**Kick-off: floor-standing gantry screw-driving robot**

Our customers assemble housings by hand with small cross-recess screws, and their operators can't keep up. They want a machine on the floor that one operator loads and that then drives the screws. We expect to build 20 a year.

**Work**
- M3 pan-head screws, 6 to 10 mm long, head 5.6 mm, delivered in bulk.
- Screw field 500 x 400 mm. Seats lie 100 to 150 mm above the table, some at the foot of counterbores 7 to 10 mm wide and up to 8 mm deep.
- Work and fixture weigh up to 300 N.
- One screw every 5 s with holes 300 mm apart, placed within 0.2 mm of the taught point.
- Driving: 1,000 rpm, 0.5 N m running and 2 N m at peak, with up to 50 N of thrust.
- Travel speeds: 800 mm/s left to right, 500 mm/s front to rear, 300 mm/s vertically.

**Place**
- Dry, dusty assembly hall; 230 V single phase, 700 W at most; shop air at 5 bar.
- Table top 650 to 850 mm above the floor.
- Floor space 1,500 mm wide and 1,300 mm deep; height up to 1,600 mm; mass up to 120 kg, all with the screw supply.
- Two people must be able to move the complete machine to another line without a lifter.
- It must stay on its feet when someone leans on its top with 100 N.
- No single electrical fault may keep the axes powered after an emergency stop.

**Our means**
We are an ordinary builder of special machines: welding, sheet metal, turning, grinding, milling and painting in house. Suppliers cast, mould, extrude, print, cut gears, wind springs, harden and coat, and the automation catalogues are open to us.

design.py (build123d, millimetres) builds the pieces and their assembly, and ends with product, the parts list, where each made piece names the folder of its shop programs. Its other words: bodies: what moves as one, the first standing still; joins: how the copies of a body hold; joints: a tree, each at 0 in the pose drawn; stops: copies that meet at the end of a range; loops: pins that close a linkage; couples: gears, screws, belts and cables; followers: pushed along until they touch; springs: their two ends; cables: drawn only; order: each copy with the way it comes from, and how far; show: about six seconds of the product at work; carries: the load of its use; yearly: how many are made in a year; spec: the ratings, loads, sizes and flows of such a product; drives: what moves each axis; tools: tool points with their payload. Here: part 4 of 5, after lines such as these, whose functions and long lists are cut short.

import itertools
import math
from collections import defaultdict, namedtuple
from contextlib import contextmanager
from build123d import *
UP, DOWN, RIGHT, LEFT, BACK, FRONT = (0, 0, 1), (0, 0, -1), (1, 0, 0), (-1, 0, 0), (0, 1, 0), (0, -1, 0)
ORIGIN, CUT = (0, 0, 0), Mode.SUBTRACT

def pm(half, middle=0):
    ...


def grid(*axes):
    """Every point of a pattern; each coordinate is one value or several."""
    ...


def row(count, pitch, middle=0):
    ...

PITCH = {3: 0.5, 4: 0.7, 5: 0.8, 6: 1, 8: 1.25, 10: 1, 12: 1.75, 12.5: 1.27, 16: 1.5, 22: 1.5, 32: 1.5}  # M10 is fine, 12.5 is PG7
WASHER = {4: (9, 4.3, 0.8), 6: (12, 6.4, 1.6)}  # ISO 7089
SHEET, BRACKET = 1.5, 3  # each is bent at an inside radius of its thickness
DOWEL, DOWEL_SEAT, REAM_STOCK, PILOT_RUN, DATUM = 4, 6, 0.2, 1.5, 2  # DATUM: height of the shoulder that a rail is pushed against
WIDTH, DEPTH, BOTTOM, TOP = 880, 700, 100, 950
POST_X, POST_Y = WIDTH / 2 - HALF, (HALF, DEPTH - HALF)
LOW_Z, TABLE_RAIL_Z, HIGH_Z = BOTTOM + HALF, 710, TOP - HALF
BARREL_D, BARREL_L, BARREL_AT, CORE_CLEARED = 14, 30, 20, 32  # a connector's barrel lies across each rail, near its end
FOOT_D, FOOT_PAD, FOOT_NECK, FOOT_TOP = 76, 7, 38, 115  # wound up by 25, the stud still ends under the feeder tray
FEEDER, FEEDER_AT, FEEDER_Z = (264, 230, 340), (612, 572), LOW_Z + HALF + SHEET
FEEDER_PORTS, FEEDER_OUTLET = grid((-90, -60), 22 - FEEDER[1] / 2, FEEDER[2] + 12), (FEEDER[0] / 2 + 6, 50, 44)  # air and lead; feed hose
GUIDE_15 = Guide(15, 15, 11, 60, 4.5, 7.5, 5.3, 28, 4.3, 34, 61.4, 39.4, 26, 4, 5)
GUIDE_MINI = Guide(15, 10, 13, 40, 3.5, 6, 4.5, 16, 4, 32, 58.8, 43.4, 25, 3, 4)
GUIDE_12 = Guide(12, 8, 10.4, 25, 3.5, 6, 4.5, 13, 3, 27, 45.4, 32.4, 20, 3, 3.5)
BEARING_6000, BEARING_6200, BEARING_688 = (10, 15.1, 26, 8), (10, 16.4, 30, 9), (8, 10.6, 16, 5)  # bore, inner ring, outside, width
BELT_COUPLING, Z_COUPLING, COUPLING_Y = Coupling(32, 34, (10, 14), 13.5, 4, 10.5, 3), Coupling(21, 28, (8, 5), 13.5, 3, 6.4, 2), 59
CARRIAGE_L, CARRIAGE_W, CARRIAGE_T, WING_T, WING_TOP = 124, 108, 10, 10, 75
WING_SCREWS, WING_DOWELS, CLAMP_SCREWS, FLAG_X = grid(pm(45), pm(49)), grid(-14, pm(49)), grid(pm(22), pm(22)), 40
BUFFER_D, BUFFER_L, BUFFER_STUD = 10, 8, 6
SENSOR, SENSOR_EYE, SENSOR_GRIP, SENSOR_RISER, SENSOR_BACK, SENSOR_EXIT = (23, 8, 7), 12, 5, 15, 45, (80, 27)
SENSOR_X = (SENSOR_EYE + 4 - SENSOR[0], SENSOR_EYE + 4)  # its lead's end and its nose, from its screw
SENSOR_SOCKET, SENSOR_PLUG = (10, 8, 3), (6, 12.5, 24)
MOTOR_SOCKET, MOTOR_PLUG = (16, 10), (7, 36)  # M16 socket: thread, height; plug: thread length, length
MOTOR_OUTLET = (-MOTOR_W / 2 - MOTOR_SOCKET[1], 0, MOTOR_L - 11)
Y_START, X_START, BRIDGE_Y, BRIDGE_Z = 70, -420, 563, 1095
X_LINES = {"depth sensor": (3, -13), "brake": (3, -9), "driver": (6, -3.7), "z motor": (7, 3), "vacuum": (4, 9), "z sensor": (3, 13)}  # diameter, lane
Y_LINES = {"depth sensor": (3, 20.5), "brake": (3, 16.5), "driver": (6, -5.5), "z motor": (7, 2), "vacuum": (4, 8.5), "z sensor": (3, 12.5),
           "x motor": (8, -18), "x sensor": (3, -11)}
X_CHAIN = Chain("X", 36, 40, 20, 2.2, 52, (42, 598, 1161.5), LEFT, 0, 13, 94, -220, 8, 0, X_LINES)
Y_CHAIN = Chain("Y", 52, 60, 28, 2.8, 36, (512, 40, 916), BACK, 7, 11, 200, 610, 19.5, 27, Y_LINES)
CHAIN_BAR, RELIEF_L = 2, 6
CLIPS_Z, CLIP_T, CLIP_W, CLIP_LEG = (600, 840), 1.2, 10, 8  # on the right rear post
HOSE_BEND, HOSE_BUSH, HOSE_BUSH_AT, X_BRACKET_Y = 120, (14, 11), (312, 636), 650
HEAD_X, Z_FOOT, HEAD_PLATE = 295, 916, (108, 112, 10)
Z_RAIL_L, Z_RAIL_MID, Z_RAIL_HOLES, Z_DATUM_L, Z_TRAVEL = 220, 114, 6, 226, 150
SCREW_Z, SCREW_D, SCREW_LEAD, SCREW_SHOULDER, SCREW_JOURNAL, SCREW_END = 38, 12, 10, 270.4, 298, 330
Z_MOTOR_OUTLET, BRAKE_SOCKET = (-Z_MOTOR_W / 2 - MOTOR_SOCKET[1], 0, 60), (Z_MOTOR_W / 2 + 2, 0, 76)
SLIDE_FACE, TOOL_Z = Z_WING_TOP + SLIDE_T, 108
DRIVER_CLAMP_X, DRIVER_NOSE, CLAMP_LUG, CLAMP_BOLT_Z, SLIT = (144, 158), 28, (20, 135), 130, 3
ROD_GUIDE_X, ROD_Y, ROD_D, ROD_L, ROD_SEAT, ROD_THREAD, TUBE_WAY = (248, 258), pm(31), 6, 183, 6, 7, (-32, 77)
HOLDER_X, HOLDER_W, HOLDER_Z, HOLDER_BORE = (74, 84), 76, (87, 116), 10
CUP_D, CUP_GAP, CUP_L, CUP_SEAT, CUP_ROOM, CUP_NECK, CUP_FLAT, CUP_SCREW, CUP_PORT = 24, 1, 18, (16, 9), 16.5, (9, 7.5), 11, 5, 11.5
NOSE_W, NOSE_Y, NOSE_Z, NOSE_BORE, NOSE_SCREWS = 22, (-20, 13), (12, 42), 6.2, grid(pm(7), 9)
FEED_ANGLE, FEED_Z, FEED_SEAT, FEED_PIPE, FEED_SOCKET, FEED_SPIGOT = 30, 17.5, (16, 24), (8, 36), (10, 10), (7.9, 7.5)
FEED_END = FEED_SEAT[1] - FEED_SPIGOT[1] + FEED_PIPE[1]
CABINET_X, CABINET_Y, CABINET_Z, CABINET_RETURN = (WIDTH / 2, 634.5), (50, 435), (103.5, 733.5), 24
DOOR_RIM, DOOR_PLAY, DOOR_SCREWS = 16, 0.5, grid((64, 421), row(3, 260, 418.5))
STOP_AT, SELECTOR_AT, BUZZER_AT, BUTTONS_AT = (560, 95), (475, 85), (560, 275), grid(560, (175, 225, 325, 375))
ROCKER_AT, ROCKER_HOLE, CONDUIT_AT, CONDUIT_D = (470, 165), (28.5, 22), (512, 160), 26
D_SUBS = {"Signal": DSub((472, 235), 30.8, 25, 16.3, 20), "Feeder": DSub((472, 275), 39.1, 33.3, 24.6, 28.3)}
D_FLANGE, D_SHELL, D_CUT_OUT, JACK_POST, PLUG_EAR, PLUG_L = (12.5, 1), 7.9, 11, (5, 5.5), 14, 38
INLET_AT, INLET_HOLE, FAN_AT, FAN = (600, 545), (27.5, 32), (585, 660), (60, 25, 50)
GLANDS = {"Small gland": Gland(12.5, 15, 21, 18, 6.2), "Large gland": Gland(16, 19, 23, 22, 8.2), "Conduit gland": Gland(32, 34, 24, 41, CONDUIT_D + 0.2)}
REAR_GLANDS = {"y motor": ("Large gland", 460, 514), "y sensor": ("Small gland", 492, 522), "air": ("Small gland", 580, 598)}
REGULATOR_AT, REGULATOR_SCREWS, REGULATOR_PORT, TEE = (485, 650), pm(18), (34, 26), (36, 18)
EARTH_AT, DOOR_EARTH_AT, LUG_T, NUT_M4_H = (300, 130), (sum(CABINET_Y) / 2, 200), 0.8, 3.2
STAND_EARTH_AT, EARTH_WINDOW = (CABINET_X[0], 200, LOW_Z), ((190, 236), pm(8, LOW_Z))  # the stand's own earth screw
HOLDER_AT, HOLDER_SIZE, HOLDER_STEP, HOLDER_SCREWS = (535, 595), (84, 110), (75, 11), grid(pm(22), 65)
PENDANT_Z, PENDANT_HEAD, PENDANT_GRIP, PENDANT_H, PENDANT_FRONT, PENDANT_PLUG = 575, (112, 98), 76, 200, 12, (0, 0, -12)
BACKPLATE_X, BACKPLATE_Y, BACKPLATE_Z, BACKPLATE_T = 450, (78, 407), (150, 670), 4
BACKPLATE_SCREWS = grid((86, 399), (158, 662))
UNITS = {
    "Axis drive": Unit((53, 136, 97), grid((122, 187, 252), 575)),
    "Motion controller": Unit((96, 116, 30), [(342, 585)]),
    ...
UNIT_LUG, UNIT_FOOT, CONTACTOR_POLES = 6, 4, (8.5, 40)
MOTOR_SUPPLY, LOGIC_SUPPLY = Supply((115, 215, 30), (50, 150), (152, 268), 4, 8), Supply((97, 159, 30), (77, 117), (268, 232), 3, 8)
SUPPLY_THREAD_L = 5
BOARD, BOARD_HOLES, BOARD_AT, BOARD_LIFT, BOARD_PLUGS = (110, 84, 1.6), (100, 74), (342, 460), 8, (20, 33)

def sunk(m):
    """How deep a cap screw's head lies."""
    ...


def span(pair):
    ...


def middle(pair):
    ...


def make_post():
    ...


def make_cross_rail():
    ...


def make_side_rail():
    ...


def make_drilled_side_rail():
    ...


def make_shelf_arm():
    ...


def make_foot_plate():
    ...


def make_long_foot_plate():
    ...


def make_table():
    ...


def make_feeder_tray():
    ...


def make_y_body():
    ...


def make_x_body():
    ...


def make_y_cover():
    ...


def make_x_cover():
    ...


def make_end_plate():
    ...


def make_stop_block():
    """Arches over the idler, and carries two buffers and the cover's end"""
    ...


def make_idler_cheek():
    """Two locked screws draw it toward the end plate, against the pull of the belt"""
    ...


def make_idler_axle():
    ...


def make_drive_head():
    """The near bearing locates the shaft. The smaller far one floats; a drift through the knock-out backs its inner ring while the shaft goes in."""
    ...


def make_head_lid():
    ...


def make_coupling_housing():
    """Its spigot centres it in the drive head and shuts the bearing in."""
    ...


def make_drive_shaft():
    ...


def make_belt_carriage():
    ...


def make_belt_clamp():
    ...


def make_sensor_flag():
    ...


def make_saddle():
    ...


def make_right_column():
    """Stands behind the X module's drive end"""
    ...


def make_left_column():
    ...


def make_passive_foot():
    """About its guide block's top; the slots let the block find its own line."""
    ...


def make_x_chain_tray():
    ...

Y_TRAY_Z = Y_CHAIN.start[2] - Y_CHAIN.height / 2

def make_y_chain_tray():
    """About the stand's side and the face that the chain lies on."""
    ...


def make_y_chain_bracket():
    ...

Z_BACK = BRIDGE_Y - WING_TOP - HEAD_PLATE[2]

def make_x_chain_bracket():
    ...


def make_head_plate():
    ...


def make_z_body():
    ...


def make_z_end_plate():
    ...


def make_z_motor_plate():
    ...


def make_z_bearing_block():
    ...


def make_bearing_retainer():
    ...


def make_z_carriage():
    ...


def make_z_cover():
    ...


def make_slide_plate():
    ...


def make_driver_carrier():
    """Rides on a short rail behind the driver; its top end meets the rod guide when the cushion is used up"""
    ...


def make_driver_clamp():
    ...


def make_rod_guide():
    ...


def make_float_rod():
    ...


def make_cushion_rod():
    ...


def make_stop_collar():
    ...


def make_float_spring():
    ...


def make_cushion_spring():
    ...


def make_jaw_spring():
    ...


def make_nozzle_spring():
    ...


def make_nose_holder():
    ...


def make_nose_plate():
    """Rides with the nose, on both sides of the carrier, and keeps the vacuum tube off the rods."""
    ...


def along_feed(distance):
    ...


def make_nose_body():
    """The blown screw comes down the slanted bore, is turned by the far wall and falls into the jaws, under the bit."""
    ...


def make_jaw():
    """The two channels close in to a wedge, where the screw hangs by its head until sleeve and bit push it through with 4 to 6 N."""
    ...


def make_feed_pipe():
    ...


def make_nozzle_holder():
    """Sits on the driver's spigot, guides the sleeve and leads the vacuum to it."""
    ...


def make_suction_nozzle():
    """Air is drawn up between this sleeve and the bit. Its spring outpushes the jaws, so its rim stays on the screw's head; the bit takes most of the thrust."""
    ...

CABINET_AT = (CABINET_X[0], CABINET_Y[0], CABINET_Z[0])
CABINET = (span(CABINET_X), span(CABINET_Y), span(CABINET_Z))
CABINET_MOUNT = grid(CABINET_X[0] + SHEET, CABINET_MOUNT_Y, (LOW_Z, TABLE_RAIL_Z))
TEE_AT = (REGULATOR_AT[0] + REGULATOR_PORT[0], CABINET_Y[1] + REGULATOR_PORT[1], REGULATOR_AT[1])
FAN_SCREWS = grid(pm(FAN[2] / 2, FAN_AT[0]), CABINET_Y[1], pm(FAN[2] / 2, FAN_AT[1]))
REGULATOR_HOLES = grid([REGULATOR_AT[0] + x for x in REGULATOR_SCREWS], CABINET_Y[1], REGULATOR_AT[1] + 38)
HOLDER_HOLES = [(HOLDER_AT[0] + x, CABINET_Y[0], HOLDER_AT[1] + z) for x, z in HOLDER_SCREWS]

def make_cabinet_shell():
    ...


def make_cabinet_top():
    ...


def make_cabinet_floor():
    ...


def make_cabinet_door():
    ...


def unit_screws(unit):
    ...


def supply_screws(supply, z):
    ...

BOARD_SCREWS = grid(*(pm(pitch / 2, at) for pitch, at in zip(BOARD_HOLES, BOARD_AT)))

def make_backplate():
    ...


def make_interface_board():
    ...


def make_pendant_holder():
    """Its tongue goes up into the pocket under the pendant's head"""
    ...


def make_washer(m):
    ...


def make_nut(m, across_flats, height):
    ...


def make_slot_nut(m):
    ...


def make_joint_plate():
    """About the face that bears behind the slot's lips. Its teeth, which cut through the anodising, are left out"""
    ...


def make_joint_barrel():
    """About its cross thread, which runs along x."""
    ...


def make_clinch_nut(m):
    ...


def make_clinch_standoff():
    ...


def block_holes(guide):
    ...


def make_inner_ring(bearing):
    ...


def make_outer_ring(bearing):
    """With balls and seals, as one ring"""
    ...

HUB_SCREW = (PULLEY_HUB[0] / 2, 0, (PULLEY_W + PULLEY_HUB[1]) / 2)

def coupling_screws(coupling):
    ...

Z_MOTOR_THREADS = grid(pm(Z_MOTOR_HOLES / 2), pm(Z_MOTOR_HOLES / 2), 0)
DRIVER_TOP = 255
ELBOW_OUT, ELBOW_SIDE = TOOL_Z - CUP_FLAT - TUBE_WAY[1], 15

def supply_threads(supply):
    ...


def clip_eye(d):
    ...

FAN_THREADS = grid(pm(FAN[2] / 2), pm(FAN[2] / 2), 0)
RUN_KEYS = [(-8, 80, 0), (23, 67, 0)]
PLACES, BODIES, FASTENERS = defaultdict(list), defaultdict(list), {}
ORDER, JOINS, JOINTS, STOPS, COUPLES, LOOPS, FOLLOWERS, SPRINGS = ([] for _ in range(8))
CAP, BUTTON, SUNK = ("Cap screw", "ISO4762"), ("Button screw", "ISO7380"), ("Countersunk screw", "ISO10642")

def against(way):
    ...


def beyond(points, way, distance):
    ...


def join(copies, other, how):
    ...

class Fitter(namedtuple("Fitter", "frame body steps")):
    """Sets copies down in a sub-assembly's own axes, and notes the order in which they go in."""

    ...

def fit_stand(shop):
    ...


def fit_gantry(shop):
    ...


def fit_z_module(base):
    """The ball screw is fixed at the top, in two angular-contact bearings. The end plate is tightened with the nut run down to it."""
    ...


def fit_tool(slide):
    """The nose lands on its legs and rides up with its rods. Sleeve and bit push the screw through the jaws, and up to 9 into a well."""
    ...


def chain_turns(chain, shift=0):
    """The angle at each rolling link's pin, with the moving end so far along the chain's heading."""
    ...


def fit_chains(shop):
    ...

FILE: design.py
def fit_backplate(plate):
    plate.put("Backplate")
    for name, supply in (("Motor supply", MOTOR_SUPPLY), ("Logic supply", LOGIC_SUPPLY)):
        plate.put(name, [(*supply.at, 0)])
        plate.screws(BUTTON, supply.thread, supply.screw, DOWN, supply_screws(supply, -BACKPLATE_T))
    for name, unit in UNITS.items():
        plate.put(name, [(*p, 0) for p in unit.places])
        plate.screws(BUTTON, 4, 8, UP, unit_screws(unit))
    plate.put("Board standoff", [(*p, 0) for p in BOARD_SCREWS])
    plate.put("Interface board", [(*BOARD_AT, BOARD_LIFT)])
    plate.screws(BUTTON, 3, 6, UP, [(*p, BOARD_LIFT + BOARD[2]) for p in BOARD_SCREWS])


def fit_earth_lug(fitter, point, way, x):
    fitter.put("Ring terminal M4", [point], way, x, travel=220)
    fitter.put("Nut M4", beyond([point], way, LUG_T), way, travel=220)


def fit_gland(fitter, name, point, way):
    fitter.put(name, [point], way)
    fitter.put(f"{name} nut", beyond([point], way, -SHEET), against(way))
    inward, = beyond([ORIGIN], way, -16)
    fitter.by_way_of(inward, (15, 0, 0), inward, (250, 0, 0))


def fit_cabinet(shop):
    (left, right), rear, top = CABINET_X, CABINET_Y[1], CABINET_Z[1] + SHEET
    door_screws = [(right, *p) for p in DOOR_SCREWS]
    with shop.bench("cabinet", RIGHT) as bench:
        shell, = bench.put("Cabinet shell", [CABINET_AT])
        for holes, inward in ((door_screws, LEFT), (HOLDER_HOLES, BACK), (REGULATOR_HOLES, FRONT)):
            join(bench.put("Clinch nut", beyond(holes, inward, SHEET), inward, travel=20), shell, "press")
        join(bench.put("Clinch standoff", [(left, *p) for p in BACKPLATE_SCREWS], RIGHT, come=LEFT), shell, "press")
        join(bench.put("Earth stud", [(left, *EARTH_AT)], RIGHT, come=LEFT), shell, "press")
        join(bench.put("Cabinet floor", beyond([CABINET_AT], DOWN, SHEET), come=DOWN), shell, "weld")
        panel, = bench.put("Cabinet top", beyond([CABINET_AT], UP, CABINET[2]))
        join([panel], shell, "weld")
    shop.screws(BUTTON, 6, 12, RIGHT, CABINET_MOUNT)
    shop.put("Ring terminal M6", [STAND_EARTH_AT], RIGHT, DOWN, travel=220)
    shop.screws(BUTTON, 6, 12, RIGHT, beyond([STAND_EARTH_AT], RIGHT, LUG_T))
    fit_earth_lug(shop, (left + SHEET, *EARTH_AT), RIGHT, UP)  # the supply's earth lies lowest, under a nut of its own
    fit_earth_lug(shop, (left + SHEET + LUG_T + NUT_M4_H, *EARTH_AT), RIGHT, DOWN)
    plate = shop.at((BACKPLATE_X + BACKPLATE_T, 0, 0), RIGHT, BACK)
    with plate.bench("backplate", UP, 220) as bench:
        fit_backplate(bench)
    plate.screws(BUTTON, 4, 8, UP, [(*p, 0) for p in BACKPLATE_SCREWS])

    fit_gland(shop, "Conduit gland", (*CONDUIT_AT, top), UP)
    for name, x, z in REAR_GLANDS.values():
        fit_gland(shop, name, (x, rear, z), BACK)
    for name, d_sub in D_SUBS.items():
        socket, posts, mated = shop.at((*d_sub.at, top)), pm(d_sub.holes / 2), D_FLANGE[1] + JACK_POST[1]
        socket.put(f"{name} socket")
        socket.put("Jack post", grid(posts, 0, D_FLANGE[1]), UP, BACK)
        socket.put("Nut M3", grid(posts, 0, -SHEET), DOWN, BACK, travel=20)
        socket.put(f"{name} plug", [(0, 0, mated)])
        socket.put("Thumbscrew", grid(posts, 0, mated + PLUG_EAR))
    join(shop.put("Power switch", [(*ROCKER_AT, top)]), panel, "snap")
    for name, places in (("Selector switch", [SELECTOR_AT]), ("Emergency stop", [STOP_AT]), ("Push button", BUTTONS_AT), ("Buzzer", [BUZZER_AT])):
        shop.put(name, [(*p, top) for p in places])
        shop.put("Panel nut", [(*p, top - SHEET) for p in places], DOWN)
        shop.by_way_of((0, 0, -50), (0, 10, 0), (200, 0, 0))
    join(shop.put("Mains inlet", [(INLET_AT[0], rear, INLET_AT[1])], BACK, LEFT), shell, "snap")
    shop.put("Fan", [(FAN_AT[0], rear - SHEET, FAN_AT[1])], FRONT, RIGHT)
    shop.by_way_of((0, -30, 0), (120, 0, 0))
    shop.screws(BUTTON, 4, 10, BACK, FAN_SCREWS)
    regulator, = shop.put("Filter regulator", [(REGULATOR_AT[0], rear, REGULATOR_AT[1])], come=BACK)
    shop.screws(BUTTON, 4, 8, BACK, beyond(REGULATOR_HOLES, BACK, 2))
    join(shop.put("Air tee", [TEE_AT], come=RIGHT, travel=30), regulator, "press")  # the port's collet grips its stem
    with shop.bench("door", RIGHT) as bench:
        door, = bench.put("Cabinet door", [(right + SHEET, middle(CABINET_Y), middle(CABINET_Z))], LEFT, FRONT)
        join(bench.put("Earth stud", [(right + SHEET, *DOOR_EARTH_AT)], LEFT, come=RIGHT), door, "press")
        fit_earth_lug(bench, (right, *DOOR_EARTH_AT), LEFT, UP)
    shop.screws(BUTTON, 4, 8, RIGHT, beyond(door_screws, RIGHT, SHEET))

    holder, = shop.put("Pendant holder", [(HOLDER_AT[0], CABINET_Y[0], HOLDER_AT[1])], come=FRONT)
    shop.screws(BUTTON, 4, 8, FRONT, beyond(HOLDER_HOLES, FRONT, SHEET))
    pendant = shop.at((HOLDER_AT[0], PENDANT_FRONT, PENDANT_Z), FRONT, RIGHT)
    parts = [copy for part in ("case", "screen", "number keys", "function keys", "handle") for copy in pendant.place(f"Pendant {part}")]
    shop.fit(parts + pendant.place("Pendant run key", RUN_KEYS) + pendant.place("Pendant plug", [PENDANT_PLUG], FRONT, RIGHT), UP, 40)
    join(parts[:1], holder, "rests")
    join(FEEDER_SEAT.put("Screw feeder", travel=40), "Feeder tray-1", "rests")


SHOP = Fitter(Location(), "frame", ORDER)
FEEDER_SEAT = SHOP.at((*FEEDER_AT, FEEDER_Z))
fit_stand(SHOP)
fit_cabinet(SHOP)
fit_gantry(SHOP)
HEAD_SEAT = SHOP.on("head").at((HEAD_X, BRIDGE_Y - WING_TOP, BRIDGE_Z), FRONT, RIGHT)
HEAD_SEAT.put("Head plate")

HEAD_SEAT.screws(CAP, 5, 16, UP, [(*p, HEAD_PLATE[2] - sunk(5)) for p in WING_SCREWS])
Z_MODULE = SHOP.on("head").at((HEAD_X, Z_BACK, Z_FOOT), FRONT, UP)
fit_z_module(Z_MODULE)
fit_tool(Z_MODULE.on("slide"))
Z_MOTOR_SEAT = Z_MODULE._replace(frame=PLACES["Z motor"][0])
Z_MOTOR_SEAT.put("Motor plug", [Z_MOTOR_OUTLET], LEFT)
Z_MOTOR_SEAT.put("Sensor plug", [BRAKE_SOCKET], RIGHT, BACK)
Y_LINKS, X_LINKS = fit_chains(SHOP)


# ---- Parts list
def made(material, finish, *names):
    return {name: {"folder": name.lower().replace(" ", "_"), "material": material, "finish": finish} for name in names}


def bought(name, material, finish, grams, *threads, **more):
    return {"bought": name, "material": material, "finish": finish, "grams": grams, **({"threads": sum(threads, [])} if threads else {}), **more}


def threaded(m, way, points, depth, male=False, pitch=None):
    return [{"male": male, "d": m, "pitch": pitch or PITCH[m], "from": list(a), "to": list(b)} for a, b in zip(points, beyond(points, way, -depth))]


def coupling_threads(coupling):
    return threaded(coupling.screw, RIGHT, beyond(coupling_screws(coupling), LEFT, coupling.seat + 0.5), 2.5 * coupling.screw)


def motor_socket(end):
    return threaded(MOTOR_SOCKET[0], LEFT, [end], MOTOR_SOCKET[1] - 1, male=True, pitch=1)


def supply_mount(supply):
    return threaded(supply.thread, DOWN, supply_threads(supply), SUPPLY_THREAD_L)


def gland_with_nut(name, sold_as, grams):
    thread = GLANDS[name].thread
    return {name: bought(sold_as, "PA6", BLACK, grams, threaded(thread, UP, [ORIGIN], 7, male=True)),
            f"{name} nut": bought(f"lock nut for {sold_as}", "PA6", BLACK, grams / 4, threaded(thread, DOWN, [ORIGIN], 5))}


STEEL, ALUMINIUM, SILVER, BLACK, ORANGE, WHITE = "steel", "aluminium", "anodised aluminium", "#1c1d21 plastic", "#ee7226 plastic", "#eef0f2 paint"
RAIL_15 = "profile rail HGR15 with HGH15CA guide block"
RAIL_MINI = "profile rail MGN15 with MGN15H guide block"
RAIL_12 = "profile rail MGN12 with MGN12H guide block"
CASTOR = "swivel castor 50 mm, nylon wheel, 50 kg"
FOOT = "levelling foot M12 x 75, 76 mm, with anti-slip pad"
AXIS_MOTOR = "closed-loop stepper motor NEMA 34, 4.5 N m, 48 V 5 A, with 2500-line encoder"
Z_MOTOR = "closed-loop stepper motor NEMA 17, 0.55 N m, 48 V 2 A, with 1000-line encoder and 24 V 0.4 N m spring brake"
BALL_SCREW = "ball screw 12 x 10, C7, machined ends, with flanged nut"
ANGULAR = "angular-contact ball bearing 7000, 10 x 26 x 8, sealed"
DRIVER = "electric screwdriver, brushless gear motor 24 V 60 W, 1000 rpm, clutch to 2 N m, with PH1 bit"
PENDANT = "teach pendant with LCD and keypad, 24 V 3 W, RS-232"
PANEL_THREAD = threaded(22, UP, [ORIGIN], 14, male=True)
PIECES = {
    **made("aluminium 6063-T6", SILVER, "Post", "Cross rail", "Side rail", "Drilled side rail", "Shelf arm", "Y body", "X body", "Y cover", "X cover", "Z body"),
    **made("aluminium 6061-T6", SILVER, "Foot plate", "Long foot plate", "End plate", "Stop block", "Idler cheek", "Drive head", "Head lid", "Coupling housing", "Belt carriage",
           "Belt clamp", "Saddle", "Right column", "Left column", "Passive foot", "Head plate", "Z end plate", "Z motor plate", "Z bearing block", "Z carriage",
           "Slide plate", "Driver carrier", "Driver clamp", "Rod guide", "Nose holder"),
    **made("aluminium 6061-T6", "polished aluminium", "Table"),
    **made("aluminium 5052-H32", SILVER, "X chain tray", "Y chain tray", "X chain bracket", "Z cover", "Nose plate"),
    **made("aluminium 5052-H32", ALUMINIUM, "Backplate"),
    **made("steel DC01", WHITE, "Cabinet shell", "Cabinet top", "Cabinet floor", "Cabinet door", "Pendant holder", "Feeder tray"),
    **made("aluminium 5052-H32", "black paint", "Y chain bracket"),
    **made("steel C45", "blackened steel", "Drive shaft", "Idler axle", "Sensor flag"),
    **made("stainless steel 304", "stainless steel", "Bearing retainer"),
    **made("stainless steel 303", "stainless steel", "Stop collar", "Feed pipe", "Nozzle holder"),
    **made("stainless steel 420", "stainless steel", "Float rod", "Cushion rod", "Nose body", "Jaw", "Suction nozzle"),
    **made("spring steel", "steel", "Float spring", "Cushion spring", "Jaw spring", "Nozzle spring"),
    **made("FR4", "green plastic", "Interface board"),
    **FASTENERS,
    **{f"Nut M{m}": {"bought": f"ISO4032 M{m}"} for m in (3, 4, 12)},
    **{f"Washer M{m}": {"bought": f"ISO7089 M{m}"} for m in WASHER},
    **{f"Slot nut M{m}": bought(f"T-slot nut M{m}, slot 8", STEEL, "zinc steel", 12, threaded(m, UP, [(0, 0, 1.2)], 7.6)) for m in (4, 6)},
    "Earthing slot nut": bought("earthing T-slot nut M6, slot 8, with points that cut through the anodising", STEEL, "zinc steel", 12, threaded(6, UP, [(0, 0, 1.2)], 7.6)),
    "Joint plate": bought("toothed connecting plate for profile slot 8, with two anti-turn tabs", STEEL, "zinc steel", 14),
    "Joint barrel": bought("connector barrel nut M8, 14 x 29, for 40 x 40 profile", STEEL, "zinc steel", 30, threaded(8, RIGHT, [(BARREL_D / 2, 0, 0)], BARREL_D)),
    **{f"Bearing {size} {ring} ring": {"bought": f"BEARING {size}"} for size in (6000, 6200, 688) for ring in ("inner", "outer")},
    "Bearing 7000 inner ring": bought(ANGULAR, STEEL, STEEL, 6),
    "Bearing 7000 outer ring": bought(ANGULAR, STEEL, STEEL, 13),
    "Clinch nut": {"bought": "CLINCH M4"},
    "Clinch standoff": {"bought": "STANDOFF M4x10"},
    "Earth stud": {"bought": "STUD M4x12"},
    **{f"Dowel {DOWEL}x{length}": {"bought": f"ISO2338 {DOWEL}x{length}"} for length in (12, 20)},
    "Jaw pin": bought("slotted spring pin ISO 8752 2.5 x 24, heavy duty", "spring steel", STEEL, 0.55, flexible=True),
    "Key": bought("parallel key DIN 6885 A 4 x 4 x 20", STEEL, STEEL, 2.4),
    **{f"Ring terminal M{m}": bought(f"toothed ring terminal M{m}, 1.5 mm2", "copper", "zinc steel", m / 4) for m in (4, 6)},
    "Board standoff": bought("hexagon standoff M3 x 8, male-female", "brass", "brass", 1.8, threaded(3, UP, [ORIGIN], 6, male=True), threaded(3, UP, [(0, 0, BOARD_LIFT)], 6)),
    "Panel nut": bought("panel nut M22 x 1.5", "PA6", BLACK, 2, threaded(22, DOWN, [ORIGIN], 5)),
    "End cap": bought("end cap for 40 x 40 profile", "PA6", "#c9ccd2 plastic", 8),
    "Levelling foot": bought(FOOT, STEEL, "chrome", 240, threaded(12, UP, [(0, 0, FOOT_TOP)], FOOT_TOP - FOOT_NECK, male=True)),
    "Foot pad": bought(FOOT, "PVC", "#c8642a plastic", 40),
    "Castor plate": bought(CASTOR, STEEL, "zinc steel", 80),
    "Castor fork": bought(CASTOR, STEEL, "zinc steel", 100),
    "Castor wheel": bought(CASTOR, "PA6", "#ddd6b4 plastic", 36),
    "Screw feeder": bought("blow-feed screw feeder for M3, 24 V 30 W, 5 bar", STEEL, WHITE, 12000),
    "Y guide rail": bought(f"{RAIL_15}: rail 590 long", STEEL, STEEL, 855),
    "X guide rail": bought(f"{RAIL_15}: rail 740 long", STEEL, STEEL, 1075),
    "Passive guide rail": bought(f"{RAIL_15}: rail 580 long", STEEL, STEEL, 840),
    "Guide block": bought(f"{RAIL_15}: block", STEEL, STEEL, 180, threaded(4, UP, block_holes(GUIDE_15), GUIDE_15.deep)),
    "Z guide rail": bought(f"{RAIL_MINI}: rail 220 long", STEEL, STEEL, 233),
    "Z guide block": bought(f"{RAIL_MINI}: block", STEEL, STEEL, 92, threaded(3, UP, block_holes(GUIDE_MINI), GUIDE_MINI.deep)),
    "Driver guide rail": bought(f"{RAIL_12}: rail 70 long", STEEL, STEEL, 45),
    "Driver guide block": bought(f"{RAIL_12}: block", STEEL, STEEL, 54, threaded(3, UP, block_holes(GUIDE_12), GUIDE_12.deep)),
    "Drive pulley": bought("timing pulley HTD 5M, 30 teeth, for 20 mm belt, bore 12 with keyway", ALUMINIUM, ALUMINIUM, 113, threaded(4, RIGHT, [HUB_SCREW], 7.2)),
    "Idler pulley": bought("timing idler pulley HTD 5M, 30 teeth, for 20 mm belt and two 6000 bearings", ALUMINIUM, ALUMINIUM, 75),
    "Idler spacer": bought("spacer ring 10 x 14 x 3.5", STEEL, STEEL, 2),
    "Bearing spacer": bought("spacer ring 10 x 14 x 9", STEEL, STEEL, 5),
    "Y belt": bought("timing belt HTD 5M, 20 wide, steel cords, 1470 long", "rubber", "black rubber", 130, flexible=True),
    "X belt": bought("timing belt HTD 5M, 20 wide, steel cords, 1770 long", "rubber", "black rubber", 157, flexible=True),
    "Belt grip": bought("toothed clamp plate HTD 5M, 60 x 18", ALUMINIUM, ALUMINIUM, 14),
    "Belt axis coupling": bought("bellows coupling with clamp hubs, 32 x 34, bores 10 and 14, 8 N m", ALUMINIUM, ALUMINIUM, 55, coupling_threads(BELT_COUPLING)),
    "Z coupling": bought("bellows coupling with clamp hubs, 21 x 28, bores 8 and 5, 1.5 N m", ALUMINIUM, ALUMINIUM, 19, coupling_threads(Z_COUPLING)),
    "Axis motor": bought(AXIS_MOTOR, STEEL, "#25272c paint", 2680, motor_socket(MOTOR_OUTLET)),
    "Axis motor shaft": bought(AXIS_MOTOR, STEEL, STEEL, 120),
    "Z motor": bought(Z_MOTOR, STEEL, "#8d919c paint", 685, threaded(3, DOWN, Z_MOTOR_THREADS, 5), motor_socket(Z_MOTOR_OUTLET),
                      threaded(8, RIGHT, [BRAKE_SOCKET], SENSOR_PLUG[0] + 2, pitch=1)),
    "Z motor shaft": bought(Z_MOTOR, STEEL, STEEL, 15),
    "Ball screw": bought(BALL_SCREW, STEEL, STEEL, 260, threaded(10, UP, [(0, 0, SCREW_JOURNAL)], 13, male=True)),
    "Ball nut": bought(BALL_SCREW, STEEL, STEEL, 140),
    "Bearing lock nut": bought("bearing lock nut M10 x 1", STEEL, "blackened steel", 8, threaded(10, DOWN, [ORIGIN], 9)),
    "Buffer": bought("rubber buffer 10 x 8 with M4 stud", "rubber", "black rubber", 2, threaded(4, UP, [ORIGIN], BUFFER_STUD, male=True)),
    "Belt axis buffer": bought("rubber buffer 15 x 15 with M4 stud", "rubber", "black rubber", 5, threaded(4, UP, [ORIGIN], BUFFER_STUD, male=True)),
    **{name: bought("inductive proximity sensor, flat, top sensing 2.5 mm, 24 V NPN", "PBT-GF30", BLACK, 3) for name in ("Home sensor", "Depth sensor")},
    "Sensor socket": bought("circular socket M8 A, 3 poles, keyed, screw-in M10 x 1, 60 V 3 A", "brass", "nickel", 4,
                            threaded(SENSOR_SOCKET[0], UP, [ORIGIN], SENSOR_SOCKET[1], male=True), threaded(8, UP, [(0, 0, SENSOR_SOCKET[2])], SENSOR_PLUG[0] + 2, pitch=1)),
    "Sensor plug": bought("moulded circular plug M8 A, 3 poles, keyed, angled, 60 V 3 A", "PA6", BLACK, 5, threaded(8, UP, [ORIGIN], SENSOR_PLUG[0], male=True, pitch=1)),
    "Motor plug": bought("circular cable plug M16, 10 poles, keyed, 60 V 8 A", "zinc", BLACK, 24, threaded(MOTOR_SOCKET[0], UP, [ORIGIN], MOTOR_PLUG[0], pitch=1)),
    "Sensor riser": bought("aluminium spacer 8 x 3.2 x 15", ALUMINIUM, ALUMINIUM, 1.7),
    "Rod bush": bought("flanged plain bush 6 x 8 x 8, PTFE-lined", "phosphor bronze", "bronze", 1.8),
    "Guide bush": bought("flanged acetal bush 6.2 x 8 x 8", "acetal (POM)", "white plastic", 0.3),
    "X chain link": bought("cable drag chain link 16 x 30, pitch 36, snap-open", "PA6", BLACK, 12),
    "X chain end": bought("cable drag chain end link 16 x 30", "PA6", BLACK, 11),
    "Y chain link": bought("cable drag chain link 24 x 48, pitch 52, snap-open", "PA6", BLACK, 30),
    "Y chain end": bought("cable drag chain end link 24 x 48", "PA6", BLACK, 26),
    "Driver nose": bought(DRIVER, STEEL, "chrome", 110),
    "Driver ring": bought(DRIVER, "ABS", BLACK, 9),
    "Driver case": bought(DRIVER, "ABS", ORANGE, 420),
    "Driver lever": bought(DRIVER, "ABS", BLACK, 5),
    "Driver switch": bought(DRIVER, "ABS", "white plastic", 1),
    "Driver plug": bought(DRIVER, "PVC", BLACK, 15),
    "Driver spindle": bought(DRIVER, STEEL, STEEL, 23),
    "Driver bit": bought(DRIVER, "hardened steel", STEEL, 8),
    "Vacuum elbow": bought("push-in elbow M5 for 4 mm tube", "brass", BLACK, 5, threaded(5, UP, [ORIGIN], 3.5, male=True)),
    "Motor supply": bought("enclosed power supply 230 V to 48 V 7.3 A 350 W", ALUMINIUM, ALUMINIUM, 760, supply_mount(MOTOR_SUPPLY)),
    "Logic supply": bought("enclosed power supply 230 V to 24 V 6.5 A 150 W", ALUMINIUM, ALUMINIUM, 480, supply_mount(LOGIC_SUPPLY)),
    "Axis drive": bought("closed-loop stepper driver 24-80 V, 8 A peak, encoder input", ALUMINIUM, "black paint", 570),
    "Motion controller": bought("4-axis motion controller for screw driving, 24 V 5 W", STEEL, "dark grey paint", 350),
    "Safety relay": bought("two-channel safety relay, 24 V coil, manual reset, 4 NO 8 A and 1 NC", "PA6", "yellow plastic", 320),
    "Contactor": bought("miniature contactor, 24 V 3 W coil, 3 NO 230 V 20 A and 1 NC mirror contact", "PA6", "grey plastic", 225),
    "Driver controller": bought("screwdriver controller 230 V to 24 V 75 W, 10 A peak, with start input and torque-up output", "ABS", BLACK, 650),
    "Mains filter": bought("mains filter 230 V 10 A", STEEL, "zinc steel", 110),
    "Terminal strip": bought("terminal strip, 6 poles bridged in threes, 20 A", "PA6", "grey plastic", 40),
    "Earth bar": bought("earth terminal bar, 8 ways", "brass", "brass", 70),
    "Solenoid valve": bought("solenoid valve 3/2, 24 V 3 W, push-in ports", ALUMINIUM, ALUMINIUM, 110),
    "Vacuum ejector": bought("vacuum ejector, nozzle 0.7, with filter, silencer and 24 V NPN vacuum sensor", "PBT-GF30", "grey plastic", 60),
    "Emergency stop": bought("emergency stop button 22 mm, 2 NC, 24 V 3 A", "PC", "#c0281e plastic", 60, PANEL_THREAD),
    "Push button": bought("push button 22 mm, 1 NO, 24 V 3 A", "stainless steel", "stainless steel", 35, PANEL_THREAD),
    "Selector switch": bought("selector switch 22 mm, teach and run, 24 V 3 A", "PC", BLACK, 40, PANEL_THREAD),
    "Buzzer": bought("flashing buzzer 22 mm, 24 V 20 mA", "PC", "#c0281e plastic", 22, PANEL_THREAD),
    "Power switch": bought("two-pole rocker switch, snap-in, 250 V 16 A", "PA6", "#b8232b plastic", 14),
    "Mains inlet": bought("IEC C14 inlet with fuse T6.3 A, snap-in, 250 V", "PA6", BLACK, 25),
    **gland_with_nut("Small gland", "cable gland PG7, cable 3 to 6.5 mm", 4),
    **gland_with_nut("Large gland", "cable gland M16 x 1.5, cable 4.5 to 10 mm", 6),
    **gland_with_nut("Conduit gland", "conduit gland M32 x 1.5 for corrugated conduit NW 22", 12),
    "Tube bush": bought("push-in cable grommet 6.6 x 4.4 x 10", "rubber", "black rubber", 0.3),
    "Hose bush": bought("nylon snap bush 14 x 11, for a 4 mm panel", "PA6", BLACK, 0.6),
    "Motor cable clip": bought("nylon P-clip 8 mm, 10 wide, M4", "PA6", BLACK, 0.7),
    "Sensor cable clip": bought("nylon P-clip 3 mm, 10 wide, M4", "PA6", BLACK, 0.5),
    "X strain relief": bought("slit strain relief insert for drag chain 16 x 30", "rubber", "black rubber", 2.5),
    "Y strain relief": bought("slit strain relief insert for drag chain 24 x 48", "rubber", "black rubber", 7),
    "Air tee": bought("plug-in tee, stem 8, for two 6 mm tubes", "PBT-GF30", BLACK, 8),
    "Ear clamp": bought("one-ear hose clamp 10.5, 5 wide", "stainless steel", "stainless steel", 1),
    "Fan": bought("fan 60 x 25, 24 V 2 W", "PBT-GF30", BLACK, 60, threaded(4, DOWN, FAN_THREADS, 10)),
    "Filter regulator": bought("air filter regulator with venting shut-off valve, gauge and bracket, 0.5 to 8 bar", ALUMINIUM, "light grey paint", 330),
    "Signal socket": bought("D-sub 9 panel socket", STEEL, "zinc steel", 7),
    "Feeder socket": bought("D-sub 15 panel socket", STEEL, "zinc steel", 9),
    "Feeder plug": bought("D-sub 15 cable plug with hood", "PVC", ORANGE, 24),
    "Jack post": bought("D-sub jack post M3, male-female", "brass", "nickel", 1, threaded(3, UP, [ORIGIN], 7, male=True), threaded(3, UP, [(0, 0, JACK_POST[1])], 4.8)),
    "Thumbscrew": bought("D-sub thumbscrew M3 x 18", STEEL, ORANGE, 2, threaded(3, UP, [(0, 0, 1 - PLUG_EAR)], 5, male=True)),
    "Signal plug": bought("D-sub 9 cable plug with hood", "PVC", ORANGE, 22),
    "Pendant case": bought(PENDANT, "ABS", "#23252b plastic", 380),
    "Pendant screen": bought(PENDANT, "glass", "#15171a plastic", 25),
    "Pendant number keys": bought(PENDANT, "PC", "#d5dae2 plastic", 15),
    "Pendant function keys": bought(PENDANT, "PC", "#3c8fd0 plastic", 5),
    "Pendant run key": bought(PENDANT, "PC", "#d0452c plastic", 0.6),
    "Pendant handle": bought(PENDANT, "ABS", ORANGE, 10),
    "Pendant plug": bought(PENDANT, "PVC", ORANGE, 22),
}


# ---- Cables and hoses
CABLES = []
SHEATH, SIGNAL, AIR, HOSE, EARTH = "black rubber", "grey plastic", "#3aa0e0 plastic", "#d8d6cc plastic", "#9fc131 plastic"
LIVE_PAIR, DC_PAIR = ("#7a4a28 plastic", "#2f62c4 plastic"), ("#c0281e plastic", BLACK)


def heading(a, b):
    return tuple((Vector(b) - Vector(a)).normalized())


def station(body, point, way):
    return [body, [round(v, 1) for v in point], [round(v, 3) for v in way]]


def bent(body, radius, *points):
    """Straight runs with rounded corners."""
    run, last = [station(body, points[0], heading(*points[:2]))], len(points) - 2
    for k, (a, b, c) in enumerate(zip(points, points[1:], points[2:]), 1):
        cut = min(radius, math.dist(a, b) / (1 if k == 1 else 2), math.dist(b, c) / (1 if k == last else 2))
        run += [station(body, *beyond([b], heading(b, a), cut), heading(a, b)), station(body, *beyond([b], heading(b, c), cut), heading(b, c))]
    run.append(station(body, points[-1], heading(*points[-2:])))
    return run[:1] + [b for a, b in itertools.pairwise(run) if math.dist(a[1], b[1]) > 0.5]


def swept(radius, *corners):
    """Straight runs joined by true arcs of one radius; each corner is a body and a point."""
    bodies, points = zip(*corners)
    run = [station(bodies[0], points[0], heading(*points[:2]))]
    for body, a, b, c in zip(bodies[1:], points, points[1:], points[2:]):
        before, after = Vector(heading(a, b)), Vector(heading(b, c))
        half = math.radians(before.get_angle(after)) / 2
        crown = (after - before).normalized() * radius * (1 / math.cos(half) - 1)
        for shift, way in ((-before * radius * math.tan(half), before), (crown, (before + after).normalized()), (after * radius * math.tan(half), after)):
            run.append(station(body, Vector(b) + shift, way))
    return [*run, station(bodies[-1], points[-1], heading(*points[-2:]))]


def hanging(body, first, *points, last):
    """A free curve, with the directions at its ends."""
    return [station(body, p, way) for p, way in zip(points, [first, *(heading(a, b) for a, b in zip(points, points[2:])), last])]


def in_chain(links, chain, lane):
    return [station(link.body, link.point((chain.pitch / 2, lane, 0)), link.way(RIGHT)) for link in links]


def cable(d, finish, *runs):
    CABLES.append({"d": d, "finish": finish, "through": sum(runs, [])})


def terminal(name, k, copy=0):
    """Where the k-th lead from the middle leaves a unit on the backplate."""
    face = BACKPLATE_X + BACKPLATE_T
    if name in UNITS:
        (y, z), pitch = UNITS[name].places[copy], 18 if name in ("Solenoid valve", "Vacuum ejector") else 10
        return (face + UNITS[name].size[2] + 8, y, z + pitch * k)
    if name == "Interface board":
        return (face + BOARD_LIFT + BOARD[2], BOARD_AT[0] + BOARD_PLUGS[0] * k, BOARD_AT[1] - pm(BOARD_PLUGS[1])[copy])
    supply = MOTOR_SUPPLY if name == "Motor supply" else LOGIC_SUPPLY
    return (face + 24, supply.at[0] + 8 * k, supply.at[1] + supply.size[1] / 2 - 9)


def contactor(copy, pole, end):
    """Poles 0 and 1 break the mains, 3 is the mirror contact and 4 the coil; end 0 takes the current in."""
    x, y, z = terminal("Contactor", 0, copy)
    return (x, row(5, CONTACTOR_POLES[0], y)[pole], row(2, CONTACTOR_POLES[1], z)[1 - end])


def in_loom(d, start, *end):
    """From a terminal out to the loom behind the door, and on to another terminal or by the given points."""
    x = 588 + 3 * (len(CABLES) % 12)
    return bent("frame", 3.5 * d, start, (x, *start[1:]), (x, *end[0][1:]), *end)


def wire(d, finish, start, *end):
    cable(d, finish, in_loom(d, start, *end))


def under_top(at, depth, aside=0, across=0):
    return [(at[0] + across, at[1] + aside, CABINET_Z[1] + SHEET - drop) for drop in (65, depth)]


def at_inlet(across, up):
    return [(INLET_AT[0] + across, CABINET_Y[1] - 28 - gap, INLET_AT[1] + up) for gap in (14, 0)]


def through_rear(line):
    _, x, z = REAR_GLANDS[line]
    return [(x, CABINET_Y[1] + y, z) for y in (-40, 25)]


def to_lug(x, y, z, side):
    return [(x, y + side * reach, z) for reach in (30, 14)]


def wire_cabinet():
    feeder = D_SUBS["Feeder"].at
    for pole, (mains, direct) in enumerate(zip(LIVE_PAIR, DC_PAIR)):
        side = 10 * pole - 5
        inlet, switch = at_inlet(side, 12), under_top(ROCKER_AT, 28, side, 8)
        cable(3, mains, bent("frame", 11, *inlet[::-1], (*inlet[0][:2], switch[0][2]), (inlet[0][0], *switch[0][1:]), *switch))
        wire(3, mains, terminal("Mains filter", 2 - pole), *under_top(ROCKER_AT, 28, side, -8))
        for k, end in enumerate((terminal("Mains filter", -1 - pole), contactor(0, pole, 0), terminal("Logic supply", 4 - pole))):
            wire(3, mains, terminal("Terminal strip", 2.5 - 3 * pole - k), end)
        wire(3, mains, contactor(0, pole, 1), contactor(1, pole, 0))
        for load in (terminal("Motor supply", 4 - pole), terminal("Driver controller", 4.5 - pole)):
            wire(3, mains, contactor(1, pole, 1), load)
        for axis in range(3):
            wire(3, direct, terminal("Motor supply", axis - 4 + 3 * pole), terminal("Axis drive", -6 + pole, axis))
        for load in (terminal("Safety relay", -1 + pole), terminal("Motion controller", -5 + pole), terminal("Interface board", -2 + pole / 4, 1)):
            wire(2, direct, terminal("Logic supply", -4 + pole), load)
        for copy in range(2):
            wire(2, direct, terminal("Logic supply", -3) if pole else terminal("Safety relay", 3.5 - 1.5 * copy), contactor(copy, 4, pole))  # an output for each coil
        wire(2, direct, terminal("Logic supply", -1) if pole else terminal("Safety relay", 3), *under_top(feeder, 10, 0, 2 * side))
        wire(2, direct, terminal("Logic supply", -2 + pole), *[(FAN_AT[0] + side, CABINET_Y[1] - SHEET - FAN[1] - gap, FAN_AT[1]) for gap in (12, 0)])
        for channel, across in enumerate(pm(4)):
            wire(2, direct, terminal("Safety relay", 0.5 + channel / 2 + pole / 4), *under_top(STOP_AT, 47, side, across))
        for k, (at, depth) in enumerate([(SELECTOR_AT, 40), *((at, 34) for at in BUTTONS_AT[1:])]):
            wire(2, direct, terminal("Motion controller", 1 + k / 2 + pole / 4), *under_top(at, depth, side))
        wire(2, direct, terminal("Interface board", -1 + pole / 4, 1), terminal("Solenoid valve", 0.9 + pole / 5))
        wire(2, direct, terminal("Interface board", 2 + pole / 4, 1), *under_top(BUZZER_AT, 34, side))
    for contact in (-3.5, -3, -1.5):
        wire(2, DC_PAIR[0], terminal("Logic supply", -2), terminal("Safety relay", contact))
    wire(2, DC_PAIR[0], terminal("Safety relay", 1.5), *under_top(BUTTONS_AT[0], 34, -5))  # the reset loop, through both mirror contacts
    wire(2, DC_PAIR[0], contactor(0, 3, 0), *under_top(BUTTONS_AT[0], 34, 5))
    wire(2, DC_PAIR[0], contactor(0, 3, 1), contactor(1, 3, 0))
    wire(2, DC_PAIR[0], contactor(1, 3, 1), terminal("Safety relay", 1.75))

    barrel, bar = CABINET_X[0] + SHEET + 2.3, [terminal("Earth bar", k) for k in row(8, 1)]
    lug = to_lug(barrel, *EARTH_AT, -1)
    inlet = at_inlet(0, -12)
    cable(3, EARTH, bent("frame", 11, *inlet[::-1], (*inlet[0][:2], lug[0][2]), (inlet[0][0], *lug[0][1:]), *lug))
    wire(3, EARTH, bar[0], *to_lug(barrel + LUG_T + NUT_M4_H, *EARTH_AT, 1))
    wire(3, EARTH, bar[1], *to_lug(barrel - SHEET, *STAND_EARTH_AT[1:], 1))
    door = to_lug(CABINET_X[1] - 2.3, *DOOR_EARTH_AT, 1)
    wire(3, EARTH, bar[2], (615, 370, 130), (door[0][0], 370, door[0][2]), door[1])  # long enough to set the door aside
    for way, end in zip(bar[3:], (terminal("Motor supply", 2), terminal("Logic supply", 2), terminal("Driver controller", 2.5), terminal("Mains filter", 0))):
        wire(3, EARTH, way, end)

    for axis in range(3):
        wire(4, SIGNAL, terminal("Motion controller", axis - 2), terminal("Axis drive", 5, axis))
    wire(5, SIGNAL, terminal("Motion controller", -3), terminal("Interface board", 1.5))
    for k, d_sub in enumerate(D_SUBS.values()):
        wire(3, SIGNAL, terminal("Motion controller", 4 + k), *under_top(d_sub.at, 10))
    wire(4, SIGNAL, terminal("Interface board", 1, 1), terminal("Driver controller", -0.5))
    wire(3, SIGNAL, terminal("Interface board", 0, 1), terminal("Safety relay", -2.5))
    wire(3, SIGNAL, terminal("Safety relay", -2), terminal("Motion controller", 3.5))
    wire(3, SIGNAL, terminal("Vacuum ejector", 0), terminal("Motion controller", 3))
    wire(6, AIR, terminal("Solenoid valve", -1), terminal("Vacuum ejector", 1))


def motor_lead(copy):
    """Where the lead leaves a motor's plug: Y, X, Z."""
    return tuple((PLACES["Motor plug"][copy] * Pos(0, 0, span(MOTOR_PLUG))).position)


def sensor_lead(copy):
    """Where the lead leaves an angled plug: Y, X and Z sensor, brake, depth sensor."""
    return tuple((PLACES["Sensor plug"][copy] * Pos(SENSOR_PLUG[2], 0, SENSOR_PLUG[1])).position)


def wire_sensors():
    """Each sensor's own short lead, to its socket."""
    for body, sensor, socket in zip(("frame", "bridge", "head", "slide"), PLACES["Home sensor"] + PLACES["Depth sensor"], PLACES["Sensor socket"]):
        start, end = Fitter(sensor, body, None), Fitter(socket, body, None)
        cable(2, SHEATH, hanging(body, start.way(LEFT), start.point((SENSOR_X[0], 0, SENSOR_GRIP)), end.point((0, 0, -SENSOR_SOCKET[1])), last=end.way(UP)))


def wire_stand():
    motor, out, clip = motor_lead(0), through_rear("y motor"), (POST_X - clip_eye(8)[0], DEPTH + clip_eye(8)[2])
    behind = motor[1] + 28
    cable(8, SHEATH, in_loom(8, terminal("Axis drive", -2, 1), *out)[:-1],
          bent("frame", 26, out[1], (out[1][0], clip[1] + 4, out[1][2]), (*clip, out[1][2]), (*clip, 880), (clip[0], behind, 880),
               (clip[0], behind, motor[2]), (motor[0], behind, motor[2]), motor))
    sensor, out, clip = sensor_lead(0), through_rear("y sensor"), (POST_X + clip_eye(3)[0], DEPTH + 2 * CLIP_T + clip_eye(3)[2])
    cable(3, SHEATH, in_loom(3, terminal("Interface board", -1), *out)[:-1],
          bent("frame", 10, out[1], (out[1][0], 475, out[1][2]), (462, 510, out[1][2]), (462, clip[1], out[1][2]), (*clip, out[1][2]), (*clip, HIGH_Z),
               (sensor[0], clip[1], HIGH_Z), (*sensor[:2], HIGH_Z), sensor))
    air, lead = map(FEEDER_SEAT.point, FEEDER_PORTS)
    run, branch = (TEE_AT[0] + TEE[0], *TEE_AT[1:]), (TEE_AT[0] + TEE[0] / 2, TEE_AT[1], TEE_AT[2] - TEE[1])
    valve, ((x, y, z), outside) = terminal("Solenoid valve", 0), through_rear("air")
    cable(6, AIR, bent("frame", 20, valve, (x, *valve[1:]), (x, y, z), outside)[:-1], bent("frame", 20, outside, (x, 505, z), (x, 505, run[2]), (x, *run[1:]), run))
    cable(6, AIR, bent("frame", 20, branch, (*branch[:2], 590), (*air[:2], 540), air))
    pendant, feeder = ((*d_sub.at, CABINET_Z[1] + SHEET + D_FLANGE[1] + JACK_POST[1] + PLUG_L) for d_sub in D_SUBS.values())
    cable(6, ORANGE, hanging("frame", DOWN, (HOLDER_AT[0], PENDANT_FRONT - PENDANT_PLUG[2], PENDANT_Z - PLUG_L), (500, 24, 366), (477, 22, 259), (510, 22, 177),
                             (566, 25, 121), (620, 33, 130), (662, 60, 175), (700, 140, 406), (684, 230, 637), (657, 245, 735), (590, 245, 788), (510, 240, 812), pendant, last=DOWN))
    cable(5, SHEATH, hanging("frame", UP, feeder, (515, 278, 812), (600, 285, 780), (670, 300, 720), (705, 380, 560), (750, 440, 330), (775, 560, 176), (835, 560, 176),
                             (850, 500, 150), (800, 465, 147), (756, 500, 190), (762, 520, 470), (712, 520, 542), (590, 495, 540), lead, last=DOWN))


def lay_feed_hose():
    """Its bow behind the stand is the slack for the head's whole reach"""
    outlet, nose = FEEDER_SEAT.point(FEEDER_OUTLET), Z_MODULE.at((HOLDER_X[0] - NOSE_Z[1], 0, TOOL_Z), RIGHT, FRONT)
    above, pipe = (nose.point(along_feed(FEED_END + more)) for more in (36, -FEED_SOCKET[1]))
    corners = {"frame": [outlet, (882, *outlet[1:]), (882, outlet[1], 365), (680, 640, 570), (530, 1120, 560), (370, 960, 625)],
               "head": [(220, 680, 920), (220, 655, 1040), (*HOSE_BUSH_AT, 1160), (*HOSE_BUSH_AT, 1395), (390, 350, 1395)],
               "nose": [(*above[:2], 1115), above, pipe]}
    cable(FEED_PIPE[0], HOSE, swept(HOSE_BEND, *((body, point) for body, points in corners.items() for point in points)))


def wire_gantry():
    def up_to_bridge(line, start, bundle):
        """Through the conduit and the Y chain."""
        d, lane = Y_LINES[line]
        low, high = ((x + bundle[0], y + bundle[1]) for x, y in (CONDUIT_AT, inlet))
        rise = bent("frame", 3 * d, (*high, Y_TRAY_Z - 12), (*high, Y_CHAIN.start[2]), (high[0], high[1] + 3 * d, Y_CHAIN.start[2]))
        return start(d, (*low, 690), (*low, gland_top)) + rise + in_chain(Y_LINKS[2:-1], Y_CHAIN, lane)

    def from_unit(*which):
        return lambda d, *end: in_loom(d, terminal(*which), *end)

    def behind_column(line, y, *on):
        d, lane = Y_LINES[line]
        x, z = Y_CHAIN.start[0] - lane, Y_CHAIN.start[2] + Y_CHAIN.gap
        return bent("bridge", 3.3 * d, (x, Y_CHAIN.start[1] + Y_CHAIN.reach, z), (x, y, z), (x, y, 1060), (on[0][0], y, 1060), *on)

    def to_head(line, start, bundle):
        lane = X_LINES[line][1]
        y, z = X_CHAIN.start[1] - lane, X_CHAIN.start[2]
        return up_to_bridge(line, start, bundle) + behind_column(line, y, (392, y, z), (X_CHAIN.start[0] + 20, y, z)) + in_chain(X_LINKS, X_CHAIN, lane)

    def chain_mouth(line):
        return [(x, X_CHAIN.start[1] - X_LINES[line][1], X_CHAIN.start[2] + X_CHAIN.gap) for x in (325, 360)]

    inlet, gland_top = (Y_CHAIN.start[0], Y_CHAIN.start[1] + Y_CHAIN.pitch / 2), CABINET_Z[1] + SHEET + GLANDS["Conduit gland"].height
    cable(CONDUIT_D, BLACK, [station("frame", p, UP) for p in ((*CONDUIT_AT, CABINET_Z[1] - 5), (*CONDUIT_AT, gland_top), (*inlet, Y_TRAY_Z - 12), (*inlet, Y_TRAY_Z + CHAIN_BAR))])

    x, y, z = motor = motor_lead(1)
    cable(8, SHEATH, up_to_bridge("x motor", from_unit("Axis drive", -2, 0), (4, 4)), behind_column("x motor", 618, (400, 618, 1180), (x, y + 28, 1230), (x, y + 28, z), motor))
    x, y, z = sensor = sensor_lead(1)
    cable(3, SHEATH, up_to_bridge("x sensor", from_unit("Interface board", -2), (2.5, -8.5)),
          behind_column("x sensor", 626, (404, 626, 1160), (470, 570, 1178), (464, 500, 1182), (447, 497, 1160), (430, 497, 1178), (380, 497, 1175), (x + 20, y, z), sensor))

    motor, mouth = motor_lead(2), chain_mouth("z motor")
    cable(7, SHEATH, to_head("z motor", from_unit("Axis drive", -2, 2), (-2, -5)), bent("head", 30, *mouth, (*mouth[1][:2], motor[2]), (motor[0], 535, motor[2]), motor))
    brake, mouth = sensor_lead(3), chain_mouth("brake")
    cable(3, SHEATH, to_head("brake", from_unit("Safety relay", 2.5), (-3.3, 2)), bent("head", 14, *mouth, (*mouth[1][:2], 1320), (335, 480, 1320), (335, *brake[1:]), brake))
    x, y, z = sensor = sensor_lead(2)
    cable(3, SHEATH, to_head("z sensor", from_unit("Interface board", 0), (-8, -3.5)),
          bent("head", 25, *chain_mouth("z sensor"), (345, 520, 1225), (262, 490, 1200), (215, 470, 1160), (218, y, z - 13), (x, y, z - 13), sensor))
    x, y, z = sensor = sensor_lead(4)
    cable(3, SHEATH, to_head("depth sensor", from_unit("Motion controller", 0.5), (-7, 1.5)), hanging("head", RIGHT, chain_mouth("depth sensor")[0], (364, 606, 1300), last=UP),
          hanging("slide", (-0.3, -0.9, -0.2), (382, 470, 1366), (338, y, 1300), (x + 12, y, z + 12), last=DOWN), [station("slide", sensor, LEFT)])
    plug = Z_MODULE.point((DRIVER_CLAMP_X[0] + DRIVER_TOP, 0, TOOL_Z))
    cable(6, SHEATH, to_head("driver", from_unit("Driver controller", -3), (5.5, -4)), hanging("head", RIGHT, chain_mouth("driver")[0], (368, 596, 1300), last=UP),
          hanging("driver", (-0.4, -0.9, 0), (380, 460, 1378), (315, 385, 1362), plug, last=DOWN))
    elbow = Z_MODULE.point((DRIVER_CLAMP_X[0] - CUP_PORT, -ELBOW_SIDE, TUBE_WAY[1]))
    way = Z_MODULE.point((ROD_GUIDE_X[1] + 40, *TUBE_WAY))
    cable(4, AIR, to_head("vacuum", from_unit("Vacuum ejector", -1), (-1.5, 8.5)), hanging("head", RIGHT, chain_mouth("vacuum")[0], (366, 586, 1300), last=UP),
          hanging("slide", (-0.3, -0.9, -0.2), (388, 470, 1372), (345, 402, 1300), way, last=DOWN)[:-1], bent("driver", 14, way, (*way[:2], elbow[2]), elbow))


wire_cabinet()
wire_stand()
wire_gantry()
wire_sensors()
lay_feed_hose()


def traverse(start, end, seconds):
    """A move over the table, eased at both ends, with the cable chains rolling along."""
    count = math.ceil(math.dist(start, end) / 12)
    clock = [math.acos(1 - 2 * k / count) / math.pi * seconds for k in range(count + 1)]
    for k in range(1, count + 1):
        x, y = (a + (b - a) * k / count for a, b in zip(start, end))
        move = {"x": x, "y": y}
        for chain, shift in ((X_CHAIN, -x), (Y_CHAIN, y)):
            for link, (now, drawn) in enumerate(zip(chain_turns(chain, shift), chain_turns(chain)), 1):
                move[f"{chain.name.lower()} link {link}"] = now - drawn
        yield {"move": {joint: round(value, 3) for joint, value in move.items()}, "seconds": round(clock[k] - clock[k - 1], 3), "steady": True}


def drive_screws(places, length=8, seated=32.3, spare=2, give=2.2):
    """With the screw home, seated: how far the nose has floated; spare: how far the cushion is still pressed; give: how far the head lifts the sleeve."""
    landed = seated + spare - Z_TRAVEL
    for k, (start, end) in enumerate(itertools.pairwise([(0, 0), *places]), 1):
        yield from traverse(start, end, 1.1)
        yield {"move": {"z": landed}, "seconds": 0.6}
        yield {"move": {"z": -Z_TRAVEL, "float": seated - length, "cushion": length + spare, "sleeve": give}, "seconds": 0.2}
        yield {"move": {"float": seated, "cushion": spare, "spindle": 360 * k * length / PITCH[3]}, "seconds": 1, "steady": True}
        yield {"move": {"z": landed, "float": 0, "cushion": 0, "sleeve": 0}, "seconds": 0.2}
        yield {"move": {"z": 0}, "seconds": 0.6}
    yield from traverse(places[-1], (0, 0), 1.1)


def copies_of(name, piece):
    return [place * piece for place in PLACES[name]]


if __name__ == "__main__":
    assembly = Compound(children=[
        *copies_of("Post", make_post()),  # Post
        *copies_of("Cross rail", make_cross_rail()),  # Cross rail
        *copies_of("Side rail", make_side_rail()),  # Side rail
        *copies_of("Drilled side rail", make_drilled_side_rail()),  # Drilled side rail
        *copies_of("Shelf arm", make_shelf_arm()),  # Shelf arm
        *copies_of("Y body", make_y_body()),  # Y body
        *copies_of("X body", make_x_body()),  # X body
        *copies_of("Y cover", make_y_cover()),  # Y cover
        *copies_of("X cover", make_x_cover()),  # X cover
        *copies_of("Z body", make_z_body()),  # Z body
        *copies_of("Foot plate", make_foot_plate()),  # Foot plate
        *copies_of("Long foot plate", make_long_foot_plate()),  # Long foot plate
        *copies_of("End plate", make_end_plate()),  # End plate
        *copies_of("Stop block", make_stop_block()),  # Stop block
        *copies_of("Idler cheek", make_idler_cheek()),  # Idler cheek
        *copies_of("Drive head", make_drive_head()),  # Drive head
        *copies_of("Head lid", make_head_lid()),  # Head lid
        *copies_of("Coupling housing", make_coupling_housing()),  # Coupling housing
        *copies_of("Belt carriage", make_belt_carriage()),  # Belt carriage
        *copies_of("Belt clamp", make_belt_clamp()),  # Belt clamp
        *copies_of("Saddle", make_saddle()),  # Saddle
        *copies_of("Right column", make_right_column()),  # Right column
        *copies_of("Left column", make_left_column()),  # Left column
        *copies_of("Passive foot", make_passive_foot()),  # Passive foot
        *copies_of("Head plate", make_head_plate()),  # Head plate
        *copies_of("Z end plate", make_z_end_plate()),  # Z end plate
        *copies_of("Z motor plate", make_z_motor_plate()),  # Z motor plate
        *copies_of("Z bearing block", make_z_bearing_block()),  # Z bearing block
        *copies_of("Z carriage", make_z_carriage()),  # Z carriage
        *copies_of("Slide plate", make_slide_plate()),  # Slide plate
        *copies_of("Driver carrier", make_driver_carrier()),  # Driver carrier
        *copies_of("Driver clamp", make_driver_clamp()),  # Driver clamp
        *copies_of("Rod guide", make_rod_guide()),  # Rod guide

        *copies_of("Nose holder", make_nose_holder()),  # Nose holder
        *copies_of("Table", make_table()),  # Table
        *copies_of("X chain tray", make_x_chain_tray()),  # X chain tray
        *copies_of("Y chain tray", make_y_chain_tray()),  # Y chain tray
        *copies_of("X chain bracket", make_x_chain_bracket()),  # X chain bracket
        *copies_of("Z cover", make_z_cover()),  # Z cover
        *copies_of("Backplate", make_backplate()),  # Backplate
        *copies_of("Cabinet shell", make_cabinet_shell()),  # Cabinet shell
        *copies_of("Cabinet top", make_cabinet_top()),  # Cabinet top
        *copies_of("Cabinet floor", make_cabinet_floor()),  # Cabinet floor
        *copies_of("Cabinet door", make_cabinet_door()),  # Cabinet door
        *copies_of("Pendant holder", make_pendant_holder()),  # Pendant holder
        *copies_of("Feeder tray", make_feeder_tray()),  # Feeder tray
        *copies_of("Y chain bracket", make_y_chain_bracket()),  # Y chain bracket
        *copies_of("Drive shaft", make_drive_shaft()),  # Drive shaft
        *copies_of("Idler axle", make_idler_axle()),  # Idler axle
        *copies_of("Sensor flag", make_sensor_flag()),  # Sensor flag
        *copies_of("Bearing retainer", make_bearing_retainer()),  # Bearing retainer
        *copies_of("Stop collar", make_stop_collar()),  # Stop collar
        *copies_of("Nose body", make_nose_body()),  # Nose body
        *copies_of("Feed pipe", make_feed_pipe()),  # Feed pipe
        *copies_of("Suction nozzle", make_suction_nozzle()),  # Suction nozzle
        *copies_of("Nozzle holder", make_nozzle_holder()),  # Nozzle holder
        *copies_of("Nozzle spring", make_nozzle_spring()),  # Nozzle spring
        *copies_of("Nose plate", make_nose_plate()),  # Nose plate
        *copies_of("Float rod", make_float_rod()),  # Float rod
        *copies_of("Cushion rod", make_cushion_rod()),  # Cushion rod
        *copies_of("Jaw", make_jaw()),  # Jaw
        *copies_of("Float spring", make_float_spring()),  # Float spring
        *copies_of("Cushion spring", make_cushion_spring()),  # Cushion spring
        *copies_of("Jaw spring", make_jaw_spring()),  # Jaw spring
        *copies_of("Interface board", make_interface_board()),  # Interface board
        *copies_of("Nut M3", make_nut(3, 5.5, 2.4)),  # Nut M3
        *copies_of("Nut M4", make_nut(4, 7, NUT_M4_H)),  # Nut M4
        *copies_of("Nut M12", make_nut(12, 18, 10.8)),  # Nut M12
        *copies_of("Washer M4", make_washer(4)),  # Washer M4
        *copies_of("Washer M6", make_washer(6)),  # Washer M6
        *copies_of("Slot nut M4", make_slot_nut(4)),  # Slot nut M4
        *copies_of("Slot nut M6", make_slot_nut(6)),  # Slot nut M6
        *copies_of("Earthing slot nut", make_slot_nut(6)),  # Earthing slot nut
        *copies_of("Joint plate", make_joint_plate()),  # Joint plate
        *copies_of("Joint barrel", make_joint_barrel()),  # Joint barrel
        *copies_of("Bearing 6000 inner ring", make_inner_ring(BEARING_6000)),  # Bearing 6000 inner ring
        *copies_of("Bearing 6000 outer ring", make_outer_ring(BEARING_6000)),  # Bearing 6000 outer ring
        *copies_of("Bearing 6200 inner ring", make_inner_ring(BEARING_6200)),  # Bearing 6200 inner ring
        *copies_of("Bearing 6200 outer ring", make_outer_ring(BEARING_6200)),  # Bearing 6200 outer ring
        *copies_of("Bearing 688 inner ring", make_inner_ring(BEARING_688)),  # Bearing 688 inner ring
        *copies_of("Bearing 688 outer ring", make_outer_ring(BEARING_688)),  # Bearing 688 outer ring
        *copies_of("Bearing 7000 inner ring", make_inner_ring(BEARING_6000)),  # Bearing 7000 inner ring
        *copies_of("Bearing 7000 outer ring", make_outer_ring(BEARING_6000)),  # Bearing 7000 outer ring
        *copies_of("Clinch nut", make_clinch_nut(4)),  # Clinch nut
        *copies_of("Clinch standoff", make_clinch_standoff()),  # Clinch standoff
